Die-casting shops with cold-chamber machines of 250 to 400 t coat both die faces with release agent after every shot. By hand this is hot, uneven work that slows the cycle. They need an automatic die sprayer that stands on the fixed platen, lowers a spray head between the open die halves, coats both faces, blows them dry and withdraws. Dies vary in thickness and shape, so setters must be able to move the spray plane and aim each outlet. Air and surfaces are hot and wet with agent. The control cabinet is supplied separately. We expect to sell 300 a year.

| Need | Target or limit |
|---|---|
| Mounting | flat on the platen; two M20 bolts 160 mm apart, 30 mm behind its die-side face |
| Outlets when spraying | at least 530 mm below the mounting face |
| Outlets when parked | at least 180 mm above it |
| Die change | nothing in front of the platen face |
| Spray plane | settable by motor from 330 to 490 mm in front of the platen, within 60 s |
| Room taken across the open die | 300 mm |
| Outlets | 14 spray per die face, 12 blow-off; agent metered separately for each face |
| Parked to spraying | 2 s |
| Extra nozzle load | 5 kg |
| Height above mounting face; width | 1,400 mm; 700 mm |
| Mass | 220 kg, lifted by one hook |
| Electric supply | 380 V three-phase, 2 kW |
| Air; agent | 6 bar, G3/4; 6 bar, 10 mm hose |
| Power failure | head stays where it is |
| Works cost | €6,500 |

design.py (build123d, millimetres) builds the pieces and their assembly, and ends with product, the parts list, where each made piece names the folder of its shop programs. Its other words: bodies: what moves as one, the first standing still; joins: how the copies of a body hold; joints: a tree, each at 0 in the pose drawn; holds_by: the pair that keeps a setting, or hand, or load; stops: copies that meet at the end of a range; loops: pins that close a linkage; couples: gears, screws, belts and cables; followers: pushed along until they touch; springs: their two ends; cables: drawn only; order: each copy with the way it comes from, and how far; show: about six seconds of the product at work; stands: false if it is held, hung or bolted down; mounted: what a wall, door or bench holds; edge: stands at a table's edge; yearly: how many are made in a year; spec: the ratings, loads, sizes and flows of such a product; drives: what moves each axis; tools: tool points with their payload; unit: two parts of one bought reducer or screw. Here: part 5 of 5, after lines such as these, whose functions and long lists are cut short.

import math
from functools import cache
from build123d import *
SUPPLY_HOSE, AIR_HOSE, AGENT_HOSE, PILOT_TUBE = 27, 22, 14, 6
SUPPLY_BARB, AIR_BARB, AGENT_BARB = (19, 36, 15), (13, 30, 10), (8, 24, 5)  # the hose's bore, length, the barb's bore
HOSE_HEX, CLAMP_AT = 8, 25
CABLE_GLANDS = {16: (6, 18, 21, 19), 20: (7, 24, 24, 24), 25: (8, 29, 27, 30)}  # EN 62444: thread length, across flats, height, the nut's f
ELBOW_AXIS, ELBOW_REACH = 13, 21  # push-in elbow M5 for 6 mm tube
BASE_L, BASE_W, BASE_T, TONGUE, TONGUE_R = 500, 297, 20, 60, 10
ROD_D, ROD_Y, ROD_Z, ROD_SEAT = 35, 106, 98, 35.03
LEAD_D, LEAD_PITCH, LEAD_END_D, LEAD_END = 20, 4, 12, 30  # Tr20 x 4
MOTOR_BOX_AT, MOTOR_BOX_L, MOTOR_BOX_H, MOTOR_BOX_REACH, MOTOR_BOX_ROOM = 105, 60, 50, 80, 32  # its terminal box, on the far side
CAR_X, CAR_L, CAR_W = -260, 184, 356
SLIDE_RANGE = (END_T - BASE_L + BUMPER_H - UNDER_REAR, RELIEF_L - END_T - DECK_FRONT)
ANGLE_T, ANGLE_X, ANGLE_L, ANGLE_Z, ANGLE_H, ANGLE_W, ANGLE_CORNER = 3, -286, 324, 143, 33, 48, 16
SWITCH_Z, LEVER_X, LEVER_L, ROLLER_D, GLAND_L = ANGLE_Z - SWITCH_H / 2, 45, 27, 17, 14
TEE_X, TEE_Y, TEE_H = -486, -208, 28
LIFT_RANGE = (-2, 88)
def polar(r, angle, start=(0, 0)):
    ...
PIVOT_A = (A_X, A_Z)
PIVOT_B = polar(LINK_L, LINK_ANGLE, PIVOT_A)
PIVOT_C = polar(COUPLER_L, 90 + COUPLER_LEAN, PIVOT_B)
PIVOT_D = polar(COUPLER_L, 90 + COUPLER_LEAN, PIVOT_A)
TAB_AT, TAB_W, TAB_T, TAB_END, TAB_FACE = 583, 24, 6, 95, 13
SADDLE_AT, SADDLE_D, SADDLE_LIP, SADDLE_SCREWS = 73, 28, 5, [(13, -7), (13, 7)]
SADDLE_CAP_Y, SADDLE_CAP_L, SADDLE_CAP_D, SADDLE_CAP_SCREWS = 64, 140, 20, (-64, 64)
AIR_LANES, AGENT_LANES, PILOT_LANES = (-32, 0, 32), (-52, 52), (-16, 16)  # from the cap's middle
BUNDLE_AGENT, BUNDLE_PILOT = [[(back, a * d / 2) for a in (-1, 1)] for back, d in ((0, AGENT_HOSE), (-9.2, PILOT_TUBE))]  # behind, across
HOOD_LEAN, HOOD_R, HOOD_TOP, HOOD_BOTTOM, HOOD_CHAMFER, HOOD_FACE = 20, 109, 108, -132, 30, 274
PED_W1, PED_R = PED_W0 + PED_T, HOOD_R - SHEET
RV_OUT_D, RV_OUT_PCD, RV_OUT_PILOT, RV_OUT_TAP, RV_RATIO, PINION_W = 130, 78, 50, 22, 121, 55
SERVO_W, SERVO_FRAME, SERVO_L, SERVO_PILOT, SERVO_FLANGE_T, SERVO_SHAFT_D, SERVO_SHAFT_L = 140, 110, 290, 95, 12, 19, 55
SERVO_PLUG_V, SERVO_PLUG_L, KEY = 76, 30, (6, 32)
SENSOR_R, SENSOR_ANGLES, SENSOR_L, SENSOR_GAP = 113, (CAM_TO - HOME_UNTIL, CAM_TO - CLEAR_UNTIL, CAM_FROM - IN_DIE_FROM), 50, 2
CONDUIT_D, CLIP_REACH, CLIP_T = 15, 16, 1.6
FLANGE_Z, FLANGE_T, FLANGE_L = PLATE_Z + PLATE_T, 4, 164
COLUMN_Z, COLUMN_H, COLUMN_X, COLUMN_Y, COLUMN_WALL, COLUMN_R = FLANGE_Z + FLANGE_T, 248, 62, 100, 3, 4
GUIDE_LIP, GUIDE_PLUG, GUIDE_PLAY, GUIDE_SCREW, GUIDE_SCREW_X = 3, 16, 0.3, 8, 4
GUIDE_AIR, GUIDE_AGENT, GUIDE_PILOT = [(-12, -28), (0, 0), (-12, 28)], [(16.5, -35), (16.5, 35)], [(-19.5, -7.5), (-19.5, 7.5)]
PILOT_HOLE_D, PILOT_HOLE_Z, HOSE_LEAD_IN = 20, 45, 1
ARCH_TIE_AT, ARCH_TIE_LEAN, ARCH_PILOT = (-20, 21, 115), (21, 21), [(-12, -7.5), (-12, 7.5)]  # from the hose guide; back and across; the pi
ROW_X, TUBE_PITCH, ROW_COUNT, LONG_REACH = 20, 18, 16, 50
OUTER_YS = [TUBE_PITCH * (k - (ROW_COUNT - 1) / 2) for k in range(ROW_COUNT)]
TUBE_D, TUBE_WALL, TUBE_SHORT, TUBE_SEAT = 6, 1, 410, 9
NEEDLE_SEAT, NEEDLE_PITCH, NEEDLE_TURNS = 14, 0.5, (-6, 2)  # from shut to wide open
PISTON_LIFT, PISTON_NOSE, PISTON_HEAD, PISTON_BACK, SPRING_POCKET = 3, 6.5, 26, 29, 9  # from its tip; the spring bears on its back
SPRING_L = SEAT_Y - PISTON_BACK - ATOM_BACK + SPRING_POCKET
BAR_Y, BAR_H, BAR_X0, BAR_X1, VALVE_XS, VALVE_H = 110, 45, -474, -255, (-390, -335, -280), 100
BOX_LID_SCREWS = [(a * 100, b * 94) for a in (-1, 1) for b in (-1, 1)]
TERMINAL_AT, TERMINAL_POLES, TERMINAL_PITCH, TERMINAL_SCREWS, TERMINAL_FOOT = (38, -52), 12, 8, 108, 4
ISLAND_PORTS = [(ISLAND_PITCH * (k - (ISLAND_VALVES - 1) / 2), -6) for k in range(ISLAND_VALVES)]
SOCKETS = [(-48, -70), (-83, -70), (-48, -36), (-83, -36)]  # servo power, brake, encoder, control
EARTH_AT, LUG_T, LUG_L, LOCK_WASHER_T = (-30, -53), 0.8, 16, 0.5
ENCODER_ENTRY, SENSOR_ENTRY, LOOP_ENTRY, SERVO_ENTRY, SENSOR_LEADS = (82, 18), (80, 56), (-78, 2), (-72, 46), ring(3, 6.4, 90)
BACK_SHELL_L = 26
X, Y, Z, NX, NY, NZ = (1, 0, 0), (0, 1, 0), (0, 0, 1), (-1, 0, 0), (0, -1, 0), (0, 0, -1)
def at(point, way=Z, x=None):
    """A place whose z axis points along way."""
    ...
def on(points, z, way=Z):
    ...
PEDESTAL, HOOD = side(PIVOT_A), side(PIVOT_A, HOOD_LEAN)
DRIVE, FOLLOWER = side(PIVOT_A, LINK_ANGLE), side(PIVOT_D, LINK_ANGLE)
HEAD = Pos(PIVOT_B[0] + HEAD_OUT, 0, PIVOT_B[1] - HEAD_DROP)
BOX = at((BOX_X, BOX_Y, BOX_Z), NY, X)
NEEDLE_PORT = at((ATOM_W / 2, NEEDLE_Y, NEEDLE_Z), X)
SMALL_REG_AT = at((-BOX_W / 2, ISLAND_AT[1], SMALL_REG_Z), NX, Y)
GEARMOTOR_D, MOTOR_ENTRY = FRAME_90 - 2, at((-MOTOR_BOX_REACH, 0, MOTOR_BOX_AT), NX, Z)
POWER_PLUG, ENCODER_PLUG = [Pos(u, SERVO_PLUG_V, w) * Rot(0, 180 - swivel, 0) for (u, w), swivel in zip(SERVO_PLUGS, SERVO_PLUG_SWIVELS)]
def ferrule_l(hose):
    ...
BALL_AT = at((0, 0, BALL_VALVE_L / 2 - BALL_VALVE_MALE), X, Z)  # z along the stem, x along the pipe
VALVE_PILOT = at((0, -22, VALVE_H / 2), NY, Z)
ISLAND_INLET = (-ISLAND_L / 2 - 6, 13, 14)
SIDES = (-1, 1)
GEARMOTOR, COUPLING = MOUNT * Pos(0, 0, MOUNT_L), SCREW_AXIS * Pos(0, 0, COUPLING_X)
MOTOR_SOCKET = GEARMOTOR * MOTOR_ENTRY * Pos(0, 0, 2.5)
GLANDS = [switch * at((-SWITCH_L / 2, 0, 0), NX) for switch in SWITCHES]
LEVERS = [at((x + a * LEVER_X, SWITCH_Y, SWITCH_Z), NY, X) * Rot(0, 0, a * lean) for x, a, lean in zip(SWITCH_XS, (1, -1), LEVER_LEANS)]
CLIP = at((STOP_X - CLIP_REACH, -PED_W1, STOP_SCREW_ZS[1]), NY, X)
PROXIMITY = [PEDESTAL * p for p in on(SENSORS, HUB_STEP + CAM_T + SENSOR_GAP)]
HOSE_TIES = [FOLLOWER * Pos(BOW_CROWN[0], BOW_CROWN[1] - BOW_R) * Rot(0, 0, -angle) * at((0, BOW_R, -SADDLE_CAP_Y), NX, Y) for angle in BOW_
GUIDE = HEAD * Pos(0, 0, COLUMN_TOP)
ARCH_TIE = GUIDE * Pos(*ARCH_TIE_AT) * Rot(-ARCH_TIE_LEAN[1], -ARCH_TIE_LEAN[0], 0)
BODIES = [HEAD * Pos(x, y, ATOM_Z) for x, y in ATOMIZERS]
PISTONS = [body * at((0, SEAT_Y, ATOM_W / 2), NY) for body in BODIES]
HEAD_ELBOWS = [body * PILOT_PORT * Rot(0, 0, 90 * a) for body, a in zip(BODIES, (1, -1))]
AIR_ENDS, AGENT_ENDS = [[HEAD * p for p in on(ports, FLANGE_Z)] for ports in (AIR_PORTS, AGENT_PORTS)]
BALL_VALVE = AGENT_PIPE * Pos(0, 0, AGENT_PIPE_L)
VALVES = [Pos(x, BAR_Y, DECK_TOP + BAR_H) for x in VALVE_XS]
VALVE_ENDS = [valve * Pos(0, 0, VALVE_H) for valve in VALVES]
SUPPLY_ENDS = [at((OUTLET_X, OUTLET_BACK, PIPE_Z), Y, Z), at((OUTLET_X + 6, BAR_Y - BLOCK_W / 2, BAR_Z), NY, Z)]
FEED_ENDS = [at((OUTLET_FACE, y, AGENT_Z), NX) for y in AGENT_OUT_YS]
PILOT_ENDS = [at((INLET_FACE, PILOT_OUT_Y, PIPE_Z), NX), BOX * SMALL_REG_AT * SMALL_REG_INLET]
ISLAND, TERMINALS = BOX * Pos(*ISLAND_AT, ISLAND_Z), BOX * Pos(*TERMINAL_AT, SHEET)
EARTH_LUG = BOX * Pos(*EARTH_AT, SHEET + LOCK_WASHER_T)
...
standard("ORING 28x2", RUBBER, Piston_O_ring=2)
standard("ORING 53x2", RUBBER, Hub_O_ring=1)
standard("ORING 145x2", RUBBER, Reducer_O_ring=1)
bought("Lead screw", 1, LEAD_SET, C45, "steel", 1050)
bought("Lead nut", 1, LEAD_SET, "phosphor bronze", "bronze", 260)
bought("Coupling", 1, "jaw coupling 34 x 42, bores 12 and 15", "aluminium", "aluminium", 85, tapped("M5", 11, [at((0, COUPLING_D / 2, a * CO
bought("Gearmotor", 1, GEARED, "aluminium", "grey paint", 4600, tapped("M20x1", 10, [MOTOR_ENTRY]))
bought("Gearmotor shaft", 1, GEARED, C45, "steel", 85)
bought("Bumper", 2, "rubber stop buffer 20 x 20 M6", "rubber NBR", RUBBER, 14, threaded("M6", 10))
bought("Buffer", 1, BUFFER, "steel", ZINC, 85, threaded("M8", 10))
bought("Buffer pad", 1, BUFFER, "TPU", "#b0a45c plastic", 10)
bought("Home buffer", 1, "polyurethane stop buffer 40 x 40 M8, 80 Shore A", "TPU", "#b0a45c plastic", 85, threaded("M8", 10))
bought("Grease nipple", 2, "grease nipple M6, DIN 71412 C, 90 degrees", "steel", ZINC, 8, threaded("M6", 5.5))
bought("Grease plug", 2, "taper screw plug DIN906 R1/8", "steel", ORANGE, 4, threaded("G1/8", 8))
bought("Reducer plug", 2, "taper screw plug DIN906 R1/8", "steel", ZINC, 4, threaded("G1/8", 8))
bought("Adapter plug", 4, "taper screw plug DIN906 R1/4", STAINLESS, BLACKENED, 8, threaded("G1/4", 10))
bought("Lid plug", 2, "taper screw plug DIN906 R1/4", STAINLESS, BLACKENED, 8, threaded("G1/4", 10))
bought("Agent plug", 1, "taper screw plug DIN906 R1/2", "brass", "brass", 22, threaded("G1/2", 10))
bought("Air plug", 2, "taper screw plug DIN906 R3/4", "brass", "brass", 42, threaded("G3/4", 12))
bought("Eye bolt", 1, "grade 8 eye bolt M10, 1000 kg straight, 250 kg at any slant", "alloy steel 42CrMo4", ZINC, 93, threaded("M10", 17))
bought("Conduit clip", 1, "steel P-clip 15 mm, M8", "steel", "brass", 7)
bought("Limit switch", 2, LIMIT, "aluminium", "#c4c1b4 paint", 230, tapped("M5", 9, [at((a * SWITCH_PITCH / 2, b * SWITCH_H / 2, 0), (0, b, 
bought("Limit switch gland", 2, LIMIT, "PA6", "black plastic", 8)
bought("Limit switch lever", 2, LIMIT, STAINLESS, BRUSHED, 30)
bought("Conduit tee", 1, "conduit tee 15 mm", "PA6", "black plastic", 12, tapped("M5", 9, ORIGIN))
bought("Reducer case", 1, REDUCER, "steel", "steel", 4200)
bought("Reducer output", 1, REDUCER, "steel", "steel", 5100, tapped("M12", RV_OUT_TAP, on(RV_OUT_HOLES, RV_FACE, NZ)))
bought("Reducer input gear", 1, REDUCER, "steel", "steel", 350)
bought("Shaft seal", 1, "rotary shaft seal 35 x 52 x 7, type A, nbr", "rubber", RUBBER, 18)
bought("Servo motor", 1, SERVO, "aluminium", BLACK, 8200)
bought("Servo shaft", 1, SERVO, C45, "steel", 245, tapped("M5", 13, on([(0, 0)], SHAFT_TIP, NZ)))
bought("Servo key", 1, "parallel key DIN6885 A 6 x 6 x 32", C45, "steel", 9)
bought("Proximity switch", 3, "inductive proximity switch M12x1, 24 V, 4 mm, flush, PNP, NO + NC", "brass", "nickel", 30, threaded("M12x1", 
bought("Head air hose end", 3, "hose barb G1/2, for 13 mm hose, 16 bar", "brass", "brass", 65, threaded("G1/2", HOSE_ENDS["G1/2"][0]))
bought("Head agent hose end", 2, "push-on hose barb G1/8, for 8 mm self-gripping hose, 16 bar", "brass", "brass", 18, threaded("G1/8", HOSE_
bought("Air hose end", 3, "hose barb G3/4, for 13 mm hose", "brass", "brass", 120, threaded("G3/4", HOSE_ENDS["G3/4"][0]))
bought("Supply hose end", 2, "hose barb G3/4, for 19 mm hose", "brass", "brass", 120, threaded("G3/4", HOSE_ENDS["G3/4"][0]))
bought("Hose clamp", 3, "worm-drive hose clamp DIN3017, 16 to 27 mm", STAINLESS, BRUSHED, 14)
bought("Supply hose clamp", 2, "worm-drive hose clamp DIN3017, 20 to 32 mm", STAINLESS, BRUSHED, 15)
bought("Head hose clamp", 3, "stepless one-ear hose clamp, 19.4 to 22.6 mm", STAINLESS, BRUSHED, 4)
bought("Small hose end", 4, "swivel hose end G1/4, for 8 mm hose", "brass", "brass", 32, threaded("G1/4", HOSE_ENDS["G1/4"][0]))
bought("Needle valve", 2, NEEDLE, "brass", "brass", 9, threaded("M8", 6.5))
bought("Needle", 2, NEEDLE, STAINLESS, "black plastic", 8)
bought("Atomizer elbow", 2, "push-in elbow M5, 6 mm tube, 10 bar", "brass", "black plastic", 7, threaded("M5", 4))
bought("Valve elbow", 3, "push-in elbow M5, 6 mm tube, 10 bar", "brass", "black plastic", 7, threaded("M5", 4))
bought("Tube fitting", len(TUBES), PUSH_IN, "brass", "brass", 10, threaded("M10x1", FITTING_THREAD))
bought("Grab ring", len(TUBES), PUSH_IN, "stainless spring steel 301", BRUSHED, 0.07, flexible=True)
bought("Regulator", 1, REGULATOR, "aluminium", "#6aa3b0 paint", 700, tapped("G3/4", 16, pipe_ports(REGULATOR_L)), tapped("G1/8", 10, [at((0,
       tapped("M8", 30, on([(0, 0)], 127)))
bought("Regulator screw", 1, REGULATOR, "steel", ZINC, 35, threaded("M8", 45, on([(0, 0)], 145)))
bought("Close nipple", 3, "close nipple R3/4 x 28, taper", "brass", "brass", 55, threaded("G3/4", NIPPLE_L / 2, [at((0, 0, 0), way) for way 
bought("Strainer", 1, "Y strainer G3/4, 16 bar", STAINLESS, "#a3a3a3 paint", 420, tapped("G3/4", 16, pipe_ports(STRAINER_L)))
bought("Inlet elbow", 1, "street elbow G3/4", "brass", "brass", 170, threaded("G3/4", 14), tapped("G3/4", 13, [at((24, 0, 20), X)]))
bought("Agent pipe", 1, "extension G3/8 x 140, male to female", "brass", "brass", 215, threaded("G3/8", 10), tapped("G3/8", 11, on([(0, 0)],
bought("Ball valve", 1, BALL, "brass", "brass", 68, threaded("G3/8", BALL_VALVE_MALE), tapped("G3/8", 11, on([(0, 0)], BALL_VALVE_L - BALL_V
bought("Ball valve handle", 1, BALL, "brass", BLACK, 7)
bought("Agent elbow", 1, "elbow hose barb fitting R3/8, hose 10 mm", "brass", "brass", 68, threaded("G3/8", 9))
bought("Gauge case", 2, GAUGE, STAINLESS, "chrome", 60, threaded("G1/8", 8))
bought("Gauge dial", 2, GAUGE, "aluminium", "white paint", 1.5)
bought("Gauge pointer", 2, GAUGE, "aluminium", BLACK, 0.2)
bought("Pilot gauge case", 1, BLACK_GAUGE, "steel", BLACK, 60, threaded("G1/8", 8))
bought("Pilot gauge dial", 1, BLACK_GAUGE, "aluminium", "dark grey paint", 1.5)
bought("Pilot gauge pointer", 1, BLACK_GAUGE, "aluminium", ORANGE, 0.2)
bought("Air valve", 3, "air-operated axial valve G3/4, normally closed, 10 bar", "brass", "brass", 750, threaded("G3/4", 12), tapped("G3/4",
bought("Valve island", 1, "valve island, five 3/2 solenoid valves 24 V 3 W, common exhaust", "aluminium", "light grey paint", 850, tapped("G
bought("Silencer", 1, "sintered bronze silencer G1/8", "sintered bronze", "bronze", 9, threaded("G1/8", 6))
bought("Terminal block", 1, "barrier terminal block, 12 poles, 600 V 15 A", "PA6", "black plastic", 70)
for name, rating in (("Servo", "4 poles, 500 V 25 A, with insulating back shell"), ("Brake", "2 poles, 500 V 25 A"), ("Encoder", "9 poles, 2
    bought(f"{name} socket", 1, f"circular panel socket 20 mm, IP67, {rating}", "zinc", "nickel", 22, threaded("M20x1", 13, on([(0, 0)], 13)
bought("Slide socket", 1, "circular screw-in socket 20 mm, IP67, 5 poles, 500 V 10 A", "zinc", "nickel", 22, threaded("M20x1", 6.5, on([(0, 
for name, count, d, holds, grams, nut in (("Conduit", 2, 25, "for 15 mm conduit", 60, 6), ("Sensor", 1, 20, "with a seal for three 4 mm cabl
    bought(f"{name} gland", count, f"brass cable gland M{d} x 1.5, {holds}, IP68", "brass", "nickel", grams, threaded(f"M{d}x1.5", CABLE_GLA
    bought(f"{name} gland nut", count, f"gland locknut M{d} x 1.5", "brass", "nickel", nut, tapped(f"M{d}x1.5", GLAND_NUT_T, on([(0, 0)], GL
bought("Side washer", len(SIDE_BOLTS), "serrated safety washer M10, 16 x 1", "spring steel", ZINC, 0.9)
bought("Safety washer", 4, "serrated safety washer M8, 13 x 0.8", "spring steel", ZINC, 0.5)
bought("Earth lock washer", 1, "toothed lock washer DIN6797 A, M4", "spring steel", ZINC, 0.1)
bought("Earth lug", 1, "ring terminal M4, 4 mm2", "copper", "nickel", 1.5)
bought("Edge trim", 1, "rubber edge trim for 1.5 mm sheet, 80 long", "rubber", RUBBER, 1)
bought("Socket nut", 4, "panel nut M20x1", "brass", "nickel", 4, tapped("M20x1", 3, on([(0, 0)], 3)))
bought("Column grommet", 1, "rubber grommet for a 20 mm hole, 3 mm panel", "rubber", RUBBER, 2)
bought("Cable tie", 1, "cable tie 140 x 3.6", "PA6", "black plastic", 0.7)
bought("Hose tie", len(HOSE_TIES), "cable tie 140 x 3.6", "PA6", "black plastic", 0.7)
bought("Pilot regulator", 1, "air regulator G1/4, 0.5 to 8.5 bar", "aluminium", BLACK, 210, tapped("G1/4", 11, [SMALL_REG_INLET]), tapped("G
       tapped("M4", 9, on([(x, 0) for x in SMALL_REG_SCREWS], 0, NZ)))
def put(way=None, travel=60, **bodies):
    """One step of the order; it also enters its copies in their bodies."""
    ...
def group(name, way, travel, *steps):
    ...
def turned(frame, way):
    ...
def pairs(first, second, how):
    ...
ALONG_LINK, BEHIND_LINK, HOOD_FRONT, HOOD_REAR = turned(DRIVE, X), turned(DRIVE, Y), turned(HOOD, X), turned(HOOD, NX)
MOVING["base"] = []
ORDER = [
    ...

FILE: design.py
    *group("box", Z, 200,
           put(carriage="Valve box"), put(NY, carriage="Box side lip"), put(Y, carriage="Box nut-5:7"),
           *[{**put(carriage=f"Box nut-{n}"), "path": [[0, 10, 0], [-x / 5, 0, -z / 5], [0, -40, 0]]} for n, (x, z) in enumerate(BOX_LID_SCREWS, 1)],
           put(NY, 110, carriage="Servo socket, Brake socket, Encoder socket, Control socket, Earth lock washer"), put(Y, carriage="Socket nut"),
           put(X, carriage="Conduit gland-1"), {**put(carriage="Conduit gland nut-1"), "path": [[-12, 0, 0], [0, 0, 10], [0, -100, 0]]},
           put(Y, carriage="Conduit gland-2, Sensor gland, Encoder gland"), put(NY, 110, carriage="Conduit gland nut-2, Sensor gland nut, Encoder gland nut"),
           put(NY, 110, carriage="Earth lug"), put(NY, 110, carriage="Earth screw"),
           put(NX, carriage="Pilot regulator"), put(X, 20, carriage="Pilot regulator screw"), put(NZ, carriage="Small hose end-4"),
           put(NY, carriage="Pilot gauge case, Pilot gauge dial, Pilot gauge pointer"),
           put(NY, 100, carriage="Island gasket"), put(NY, 100, carriage="Valve island"), put(NY, 100, carriage="Island screw"), put(Y, carriage="Silencer")),
    put(NY, 100, carriage="Box screw"), {**put(carriage="Terminal block"), "path": [[0, -86, 0], [0, 0, 200]]}, put(NY, 100, carriage="Terminal screw"),
    *group("box lid", NY, 20, put(carriage="Valve box lid"), put(Y, 20, carriage="Lid gasket")), put(NY, carriage="Box lid screw"),
    put(NY, carriage="Conduit clip"), put(NY, carriage="Clip screw"),
    *group("hood", NY, 450, put(carriage="Hood face"), put(Y, carriage="Hood nut"), put(Y, carriage="Hood wrapper"), put(Y, carriage="Edge trim")),
    put(HOOD_REAR, 30, carriage="Hood screw-1:2"), put(HOOD_FRONT, 30, carriage="Hood screw-3:4"),
    *group("motor cover", NY, 200, put(carriage="Motor cover flange"), put(NY, carriage="Motor cover wrapper"), put(NY, carriage="Motor cover face")),
    put(NY, 200, carriage="Motor cover screw"),
    put(Y, 160, carriage="Hose guard"), put(Y, carriage="Guard screw"), put(Z, 220, carriage="Guard foot screw"),
    put(Y, 160, follower="Saddle cap"), put(BEHIND_LINK, follower="Saddle washer"), put(BEHIND_LINK, follower="Saddle cap screw"),
    {**put(follower="Hose tie", head="Cable tie"), "in_place": "tied"},
]

# Pipe threads, tube fittings and the atomizers' M5 plugs are made up with anaerobic sealant, and the screws of slide, arm and head with medium thread locker.
JOINS = [
    *pairs("End plate dowel", "Base plate", "press"), *pairs("Hub dowel", "Drive hub", "press"), *pairs("Atomizer dowel", "Manifold lid", "press"),
    *pairs("Block dowel", "Under plate", "press"), *pairs("Dog nut", "Slide cover", "press"),
    *pairs("Bush-1, Bush-3, Bush-2, Bush-4", "Bush block", "press"), *pairs("Screw bearing inner", "Lead screw", "press"), *pairs("Shaft seal", "Motor adapter", "press"),
    *pairs("Pivot bearing outer", "Top boss, Root boss", "press"), *pairs("Hood nut", "Hood face", "press"), *pairs("Box nut", "Valve box", "press"),
    *pairs("Column nut", "Column", "press"),
    *pairs("Pedestal, Gusset, Home stop", "Carriage plate", "weld"), *pairs("Gusset, Home stop", "Pedestal", "weld"), *pairs("Stop arm", "Drive hub", "weld"),
    *pairs("Drive hub, Top boss-1", "Drive tube", "weld"), *pairs("Root boss, Top boss-2, Hose tab", "Follower tube", "weld"), *pairs("Column", "Column flange", "weld"),
    *pairs("Hood face", "Hood wrapper", "weld"), *pairs("Motor cover flange, Motor cover face", "Motor cover wrapper", "weld"),
    *pairs("Box side lip", "Valve box", "weld"), *pairs("Lid gasket", "Valve box lid", "glue"),
    *pairs("Grab ring", "Short tube, Long tube", "clamp"),
    *[join for part in ("dial", "pointer") for join in pairs(f"Gauge {part}, Pilot gauge {part}", "Gauge case, Pilot gauge case", "press")],  # the pointers turn with the pressure
]


def end(body, place, reach, way=Z):
    """Where a hose or lead leaves a fitting."""
    return body, spot(place, *[reach * v for v in way]), turned(place, way)


def into(body, place, reach, way=Z):
    _, point, heading = end(body, place, reach, way)
    return body, point, [-v for v in heading]


def via(body, frame, *points):
    return [(body, spot(frame, *point)) for point in points]


def cable(d, *stations, finish=RUBBER):
    """Where no heading is given, the cable follows its neighbours; a number in its place is the slope in the arm's plane."""
    way = []
    for k, (body, point, *given) in enumerate(stations):
        legs = [(Vector(b[1]) - Vector(a[1])).normalized() for a, b in zip(stations[max(k - 1, 0):], stations[max(k, 1):k + 2])]
        heading = given[0] if given else sum(legs, Vector()).normalized()
        if isinstance(heading, int):
            drift = sum(legs, Vector()).normalized().Y
            x, z = polar(math.sqrt(1 - drift ** 2), heading)
            heading = (x, drift, z)
        way.append([body, list(point), [round(v, 3) for v in heading]])
    return {"d": d, "finish": finish, "through": way}


WORLD = Location()


def carried(*points):
    return via("carriage", WORLD, *points)


def through(gland, d, x=0, y=0):
    """From outside the valve box to its inside."""
    return [into("carriage", gland * Pos(x, y), reach) for reach in (CABLE_GLANDS[d][2] + 2, -CABLE_GLANDS[d][0])]


def behind_follower(along, back, y, heading):
    return "follower", spot(FOLLOWER, along, back, -y), heading


def off_barb(body, place, barb):
    return [end(body, place, reach) for reach in (HOSE_HEX, HOSE_HEX + barb[1])]


def onto_barb(body, place, barb):
    return [into(body, place, reach) for reach in (HOSE_HEX + barb[1], HOSE_HEX)]


def bundled(place):
    return [into("follower", tie * Pos(*place), 0) for tie in HOSE_TIES]


def fanned(way):
    """An agent hose on its way from the bundle to its groove, behind the air hoses."""
    along, back, across, lean, splay = AGENT_FAN
    return behind_follower(along, back, SADDLE_CAP_Y + way * across, turned(FOLLOWER * Rot(0, 0, -lean) * Rot(0, way * splay, 0), X))


def over_arm(lane, arch_over, hole, *tied):
    """Through saddle and cap, over pivot C and down through the hose guide."""
    y, (along, back, rise) = SADDLE_CAP_Y + lane, ARCH_RISE
    return [*[behind_follower(TAB_AT + a * TAB_W / 2, SADDLE_AT, y, ALONG_LINK) for a in SIDES], behind_follower(along, back, y, rise),
            *[("head", spot(GUIDE, x, hole[1] + share * (y - hole[1]), z), slope) for x, z, slope, share in arch_over],
            *[into("head", ARCH_TIE * Pos(*place), 0) for place in tied], *[("head", spot(GUIDE, *hole, z), NZ) for z in (GUIDE_LIP, -GUIDE_PLUG)]]


# Behind the follower: along, behind, across, slope
AIR_RISES = [[(231, 96, 37, 83), (453, 43, 44, 79)], [(243, 107, 78, 86), (457, 53, 65, 71)], [(263, 96, 116, 79), (461, 47, 87, 79)]]
AGENT_FAN, ARCH_RISE = (504, 80, 31, 6, 37), (692, 76, 60)
# From the hose guide: x, z, slope, and the share of the way across from the line's hole to its groove
AIR_ARCH, BLOW_ARCH = [(-102, 176, -9, 0.89), (-44, 146, -47, 0.61)], [(-104, 178, -7, 0.85)]
AGENT_ARCH, PILOT_ARCH = [(-104, 182, 0, 0.9), (-8, 127, -61, 0.44)], [(-99, 169, -17, 0.84)]
AIR_ARCHES = [(AIR_ARCH, []), (BLOW_ARCH, [(0, 0)]), (AIR_ARCH, [])]
AGENT_RISES = [carried((-583, -207, 190), (-622, -134, 188), (-609, -44, 194), (-557, 23, 233), (-503, 52, 318), (-492, 48, 436)),
               carried((-565, -184, 192), (-604, -123, 197), (-601, -41, 225), (-563, 22, 275), (-514, 64, 345), (-474, 90, 450))]
PILOT_RISES = [carried((-535, -62, 446), (-444, 40, 470)), carried((-548, -56, 440), (-446, 54, 464))]
SUPPLY_SWING = ("carriage", [*(SUPPLY_ENDS[0].position + SUPPLY_ENDS[1].position) / 2], (0.09, 0.87, -0.48))  # between two bends of R120
PILOT_PORTS = [ISLAND * p for p in on(ISLAND_PORTS, -9, NZ)]
REAR_NOTCH = [(-HOOD_R, v, PED_W1 + w) for v, w in ((-86, 16), (-95, 7), (-103, 7), (-100, 17))]

# Each head hose's cut end is threaded down through hose guide and column and pushed onto its barb, and the air hoses' ear clamps are pinched, while the adapter
#     plate hangs on the hoses below the column: manifold and atomizers come off with the two tie bolts, the plate with the two flange bolts.
# The saddle cap is screwed down with 470 of air hose and 495 of agent hose between it and the hose guide. At home this arch bends at R85 or more and passes
#     boss and cheeks by 9 or more. As the arm goes down it opens, and what that frees bows outward, away from them, as do the bows below the saddle.
HOSES = [
    cable(SUPPLY_HOSE, *off_barb("carriage", SUPPLY_ENDS[0], SUPPLY_BARB), SUPPLY_SWING, *onto_barb("carriage", SUPPLY_ENDS[1], SUPPLY_BARB)),
    *[cable(AIR_HOSE, *off_barb("carriage", valve, AIR_BARB), *[behind_follower(*point) for point in rise], *over_arm(lane, arch_over, hole, *tied), *onto_barb("head", port, AIR_BARB))
      for valve, rise, lane, (arch_over, tied), hole, port in zip(VALVE_ENDS, AIR_RISES, AIR_LANES, AIR_ARCHES, GUIDE_AIR, AIR_ENDS)],
    *[cable(AGENT_HOSE, end("carriage", feed, ferrule_l(AGENT_HOSE)), *rise, *bundled(place), fanned(a), *over_arm(lane, AGENT_ARCH, hole), *onto_barb("head", port, AGENT_BARB))
      for feed, rise, place, a, lane, hole, port in zip(FEED_ENDS, AGENT_RISES, BUNDLE_AGENT, SIDES, AGENT_LANES, GUIDE_AGENT, AGENT_ENDS)],
    cable(AGENT_HOSE, end("carriage", PILOT_ENDS[0], ferrule_l(AGENT_HOSE)), *carried((-706, -214, 272)), into("carriage", PILOT_ENDS[1], ferrule_l(AGENT_HOSE))),
    cable(PILOT_TUBE, end("carriage", BOX * SMALL_REG_AT, 8, NZ), into("carriage", ISLAND * at(ISLAND_INLET, NX), 0)),
    *[cable(PILOT_TUBE, end("carriage", port, 0), *carried((port.position.X + 20, -60, 430), (x - 60, 56, 372)), into("carriage", valve * VALVE_PILOT * Pos(0, 0, ELBOW_AXIS), ELBOW_REACH, X))
      for port, valve, x in zip(PILOT_PORTS, VALVES, VALVE_XS)],
    *[cable(PILOT_TUBE, end("carriage", port, 0), *rise, *bundled(place), *over_arm(lane, PILOT_ARCH, hole, tied),
            ("head", spot(HEAD, -15, 3.1 * a, COLUMN_Z + PILOT_HOLE_Z + 26), NZ), ("head", spot(HEAD, (COLUMN_WALL - COLUMN_X) / 2, 3.1 * a, COLUMN_Z + PILOT_HOLE_Z), (-1, 0, -0.6)),
            *via("head", HEAD, (-58, 12 * a - 20, FLANGE_Z)), into("head", elbow * Pos(0, 0, ELBOW_AXIS), ELBOW_REACH, X))
      for port, rise, place, lane, hole, tied, a, elbow in zip(reversed(PILOT_PORTS[3:]), PILOT_RISES, BUNDLE_PILOT, PILOT_LANES, GUIDE_PILOT, ARCH_PILOT, SIDES, HEAD_ELBOWS)],
]

LEADS = [
    cable(CONDUIT_D, end("carriage", HOOD * POWER_PLUG, SERVO_PLUG_L),
          *via("carriage", HOOD, (87, 52, 145), (93, -65, 102), (80, -121, 76)), ("carriage", spot(CLIP, 0, 0, (CONDUIT_D + CLIP_T) / 2), NZ),
          ("carriage", (-195, -100, 190), (-0.11, -0.97, -0.22)), ("carriage", (-235, -137, 189), NX), *carried((-322, -82, 185)),
          ("carriage", (-350, -76, 184), NX), *carried((-403, -104, 197), (-402, -206, 250), (-421, -234, 315)),
          *through(SERVO_GLAND, 25), *via("carriage", BOX, (10, -72, 62)), into("carriage", PANEL_SOCKETS[0], 13, NZ)),
    cable(5, end("carriage", SERVO_GLAND * Pos(0, 5), CABLE_GLANDS[25][0], NZ), *via("carriage", BOX, (40, -84, 40), (-50, -90, 56)), into("carriage", PANEL_SOCKETS[1], 13, NZ)),
    cable(7, end("carriage", HOOD * ENCODER_PLUG, SERVO_PLUG_L),
          *via("carriage", HOOD, (-70, 60, 170), (-88, -8, 140), (-65, -74, 112)), ("carriage", spot(HOOD, *REAR_NOTCH[0]), HOOD_REAR),
          *carried((-470, -104, 340), (-504, -132, 406)), *through(ENCODER_GLAND, 16), *via("carriage", BOX, (50, -15, 50), (-20, -30, 50)), into("carriage", PANEL_SOCKETS[2], 13, NZ)),
    *[cable(4, end("carriage", switch, SENSOR_L), *via("carriage", HOOD, *detour, (-70, -112 + 6 * k, 104)), ("carriage", spot(HOOD, *REAR_NOTCH[k + 1]), HOOD_REAR),
            *carried((-466 + 6 * k, -90, 330), (-502 + 4 * k, -128, 446)), *through(SENSOR_GLAND, 20, *SENSOR_LEADS[k]), *via("carriage", BOX, (78 + 8 * k, 10, 62)),
            ("carriage", spot(TERMINALS, 28 + 8 * k, 5.5, 12), Y))
      for k, (switch, detour) in enumerate(zip(PROXIMITY, ([], [], [(-98, 40, 114), (-100, -50, 108)])))],
    cable(CONDUIT_D, ("carriage", spot(TERMINALS, -36, 5.5, 12), NY), *via("carriage", BOX, (-30, -30, 52), (-66, -10, 50)),
          end("carriage", LOOP_GLAND, -CABLE_GLANDS[25][0]), end("carriage", LOOP_GLAND, CABLE_GLANDS[25][2] + 2), *carried((-670, -108, 330), (-638, -140, 195), (-648, -196, 132), (-659, -204, 82), (-628, -204, 41), (-566, -204, 45), (-506, -206, 80)), ("carriage", (TEE_X, TEE_Y, ANGLE_Z - TEE_H), Z)),
    *[cable(6, ("carriage", (TEE_X + 12 * a, TEE_Y, SWITCH_Z), (a, 0, 0)), into("carriage", gland, GLAND_L)) for a, gland in zip((1, -1), GLANDS)],
    cable(8, end("base", GEARMOTOR * MOTOR_ENTRY, -MOTOR_BOX_ROOM), into("base", MOTOR_SOCKET, 13, NZ)),
    cable(2.5, ("carriage", spot(EARTH_LUG, -LUG_L, 0, 2.8), (-0.6, -0.8, 0)), *via("carriage", BOX, (SOCKETS[0][0] - 6, SOCKETS[0][1] + 18, BACK_SHELL_L + 8)),
          into("carriage", PANEL_SOCKETS[0], 13, NZ), finish="#9fc130 plastic"),
    cable(8, end("carriage", PANEL_SOCKETS[3], 13, NZ), *via("carriage", BOX, (-40, -62, 66)), ("carriage", spot(TERMINALS, -20, -5.5, 12), Y)),
    *[cable(4, ("carriage", spot(ISLAND, x, -40, 60), NY), ("carriage", spot(TERMINALS, TERMINAL_PITCH * k - 20, 5.5, 12), Y)) for k, (x, _) in enumerate(ISLAND_PORTS)],
]


def pivot(point):
    return [point[0], 0, point[1]]


product = {
    "name": "Single-servo linkage die sprayer",
    "yearly": 300,
    "pieces": PIECES,
    "bodies": MOVING,
    "joins": JOINS,
    # The slide's limit switches leave it a stroke of 250, and trip 8 and 5 short of its stops; their levers can be set on their shafts.
    # The long tubes pass the slide cover's front edge at every setting of the slide: by 7 at its rear switch, by 3 on its bumpers.
    # The lift's range is the controller's: the buffer lies 0.4 degrees beyond one end, the home buffer 1 beyond the other.
    # The in-die switch opens 28 degrees before the buffer, and while it is open, or its lead is broken, the drive is limited to 30 degrees a second.
    #     From full speed (70 J) that takes 4.5 degrees for 30 ms of delay and 16.5 at the rated 412 N m less 175 of gravity, so it is reached at lift 81.
    #     If the drive fails on the way, the brake closes within 50 ms and stops the arm by lift 84.
    #     At 30 degrees a second the arm brings 2.8 J to the buffer, whose pad takes 4.2 J at 45 % of its height.
    "joints": [
        {"name": "slide", "type": "slide", "on": "base", "moves": "carriage", "at": [CAR_X, 0, ROD_Z], "axis": X, "range": SLIDE_RANGE},
        {"name": "lead screw", "type": "hinge", "on": "base", "moves": "spindle", "at": [-BASE_L / 2, 0, ROD_Z], "axis": X},
        {"name": "lift", "type": "hinge", "on": "carriage", "moves": "drive_link", "at": pivot(PIVOT_A), "axis": Y, "range": LIFT_RANGE},
        {"name": "servo", "type": "hinge", "on": "carriage", "moves": "rotor", "at": spot(HOOD, z=SERVO_W), "axis": Y},
        {"name": "wrist", "type": "hinge", "on": "drive_link", "moves": "head", "at": pivot(PIVOT_B), "axis": Y},
        {"name": "follower", "type": "hinge", "on": "carriage", "moves": "follower", "at": pivot(PIVOT_D), "axis": Y},
        *[{"name": f"{name} limit", "type": "hinge", "on": "carriage", "moves": f"{name}_lever", "at": spot(lever), "axis": axis, "range": [0, 60]}
          for name, lever, axis in zip(("rear", "front"), LEVERS, (NY, Y))],
        *[{"name": f"{name} atomizer", "type": "slide", "on": "head", "moves": f"{name}_piston", "at": spot(piston), "axis": NY, "range": [0, PISTON_LIFT], "holds_by": "load"}
          for name, piston in zip(("near", "far"), PISTONS)],
        *[{"name": f"{name} needle", "type": "screw", "on": "head", "moves": f"{name}_needle", "at": spot(body * NEEDLE_PORT), "axis": X, "pitch": NEEDLE_PITCH,
           "range": [360 * turns for turns in NEEDLE_TURNS], "holds_by": [f"Needle valve-{n}", f"Needle-{n}"]} for n, name, body in zip((1, 2), ("near", "far"), BODIES)],
        {"name": "agent cock", "type": "hinge", "on": "carriage", "moves": "handle", "at": spot(BALL_VALVE * BALL_AT), "axis": NY, "range": [0, 90], "holds_by": ["Ball valve-1", "Ball valve handle-1"]},
    ],
    "stops": [{"joint": "slide", "at": SLIDE_RANGE[0], "between": ["Bumper-1", "End plate-2"]}, {"joint": "slide", "at": SLIDE_RANGE[1], "between": ["Under plate-1", "End plate-1"]},
              *[{"joint": f"{name} atomizer", "at": lift, "between": [f"Piston-{n}", f"Atomizer {part}-{n}"]} for n, name in ((1, "near"), (2, "far")) for lift, part in ((0, "body"), (PISTON_LIFT, "cap"))]],
    "loops": [{"between": ["follower", "head"], "at": pivot(PIVOT_C), "axis": Y}],
    "couples": [{"follows": "lead screw", "drive": "slide", "ratio": -360 / LEAD_PITCH, "between": ["Lead screw-1", "Lead nut-1"], "unit": True},
                {"follows": "servo", "drive": "lift", "ratio": RV_RATIO, "between": ["Reducer input gear-1", "Reducer output-1"], "unit": True}],
    "followers": [{"joint": f"{name} limit", "between": [f"Limit switch lever-{n}", "Switch dog-1"], "toward": -1} for n, name in ((1, "rear"), (2, "front"))],
    "springs": [{"copy": f"Piston spring-{n}", "from": [f"{name}_piston", spot(piston, z=PISTON_BACK)], "to": ["head", spot(piston, z=PISTON_BACK + SPRING_L)]}
                for n, name, piston in zip((1, 2), ("near", "far"), PISTONS)],
    # slide: 6 N m on a 4 mm lead at 35 %; the screw locks itself
    "drives": [{"joint": "lift", "by": ["Servo motor-1", "Servo shaft-1"], "rated": 412, "peak": 1029, "speed": 149, "brake": True},
               {"joint": "slide", "by": ["Gearmotor-1", "Gearmotor shaft-1"], "rated": 3000, "peak": 4500, "speed": 7.5}],
    "tools": [{"on": "Manifold-1", "at": spot(HEAD), "payload_kg": 5}],
    # The cabinet stands apart, with a 10 A breaker, the slide motor's overload relay and a 3 A fuse on 24 V. Its emergency stop, and the door of
    #     the casting machine's guard round the arm, drop the contactors of both motors and the 24 V of brake and valves.
    # 220 V three-phase, 6 A, 11 A at the torque limit: servo drive > Servo socket, 25 A (U, V, W, earth) > conduit, 4 x 1.5 mm2 > servo motor.
    # 24 V, 0.8 A: brake relay > Brake socket > 2 x 0.5 mm2 in the same conduit > brake.
    # 380 V three-phase, 0.4 A: reversing contactors > Slide socket, 10 A (U, V, W, earth), in the gearmotor's terminal box on the fixed base > 4 x 0.75 mm2 > windings.
    # Earth: both motors' frames through their cables, and the valve box through a lug, toothed washer and screw of its own, on a spot left bare.
    # 5 V, 0.2 A: servo drive > Encoder socket > shielded 7 mm cable > encoder and thermal protector.
    # 24 V, 1 A: PLC > Control socket > the terminal block's twelve poles (24 V, 0 V and ten signals) > five pilot valves (0.13 A each),
    #     three proximity switches and, through the looped conduit and its tee, two limit switches, each on an input of the PLC.
    #     Home and clear use their NO output and in-die its NC output, so a broken lead reads as not home, not clear and in the die.
    # Every lead enters the valve box through a gland that grips it.
    "cables": HOSES + LEADS,
    "order": ORDER,
    "show": [{"move": {"slide": 60}, "seconds": 1}, {"move": {"lift": 76}, "seconds": 1.6},
             {"move": {"near atomizer": PISTON_LIFT, "far atomizer": PISTON_LIFT, "lift": LIFT_RANGE[1]}, "seconds": 0.7},
             {"move": {"near atomizer": 0, "far atomizer": 0, "lift": 76}, "seconds": 0.7},
             {"move": {"lift": 0}, "seconds": 1.4}, {"move": {"slide": -80}, "seconds": 1.2}],
    "stands": False,
    "mounted": ["Base plate-1"],
    "edge": [1, 0, TONGUE],
    "spec": {"grams": 170000, "volts": 380, "watts": 2000,
             "flows": [{"of": "air", "bar": 6, "in": spot(AIR_ENDS[0], z=20), "out": spot(HEAD, -ROW_X, OUTER_YS[0], 20 - TUBE_SHORT), "bore": 3},
                       {"of": "water", "bar": 6, "in": spot(AGENT_ENDS[0], z=10), "out": spot(HEAD, -ROW_X, OUTER_YS[0], 20 - TUBE_SHORT),
                        "open": {"near atomizer": PISTON_LIFT}, "shut": {"near atomizer": 0}, "bore": 0.5}]},
}
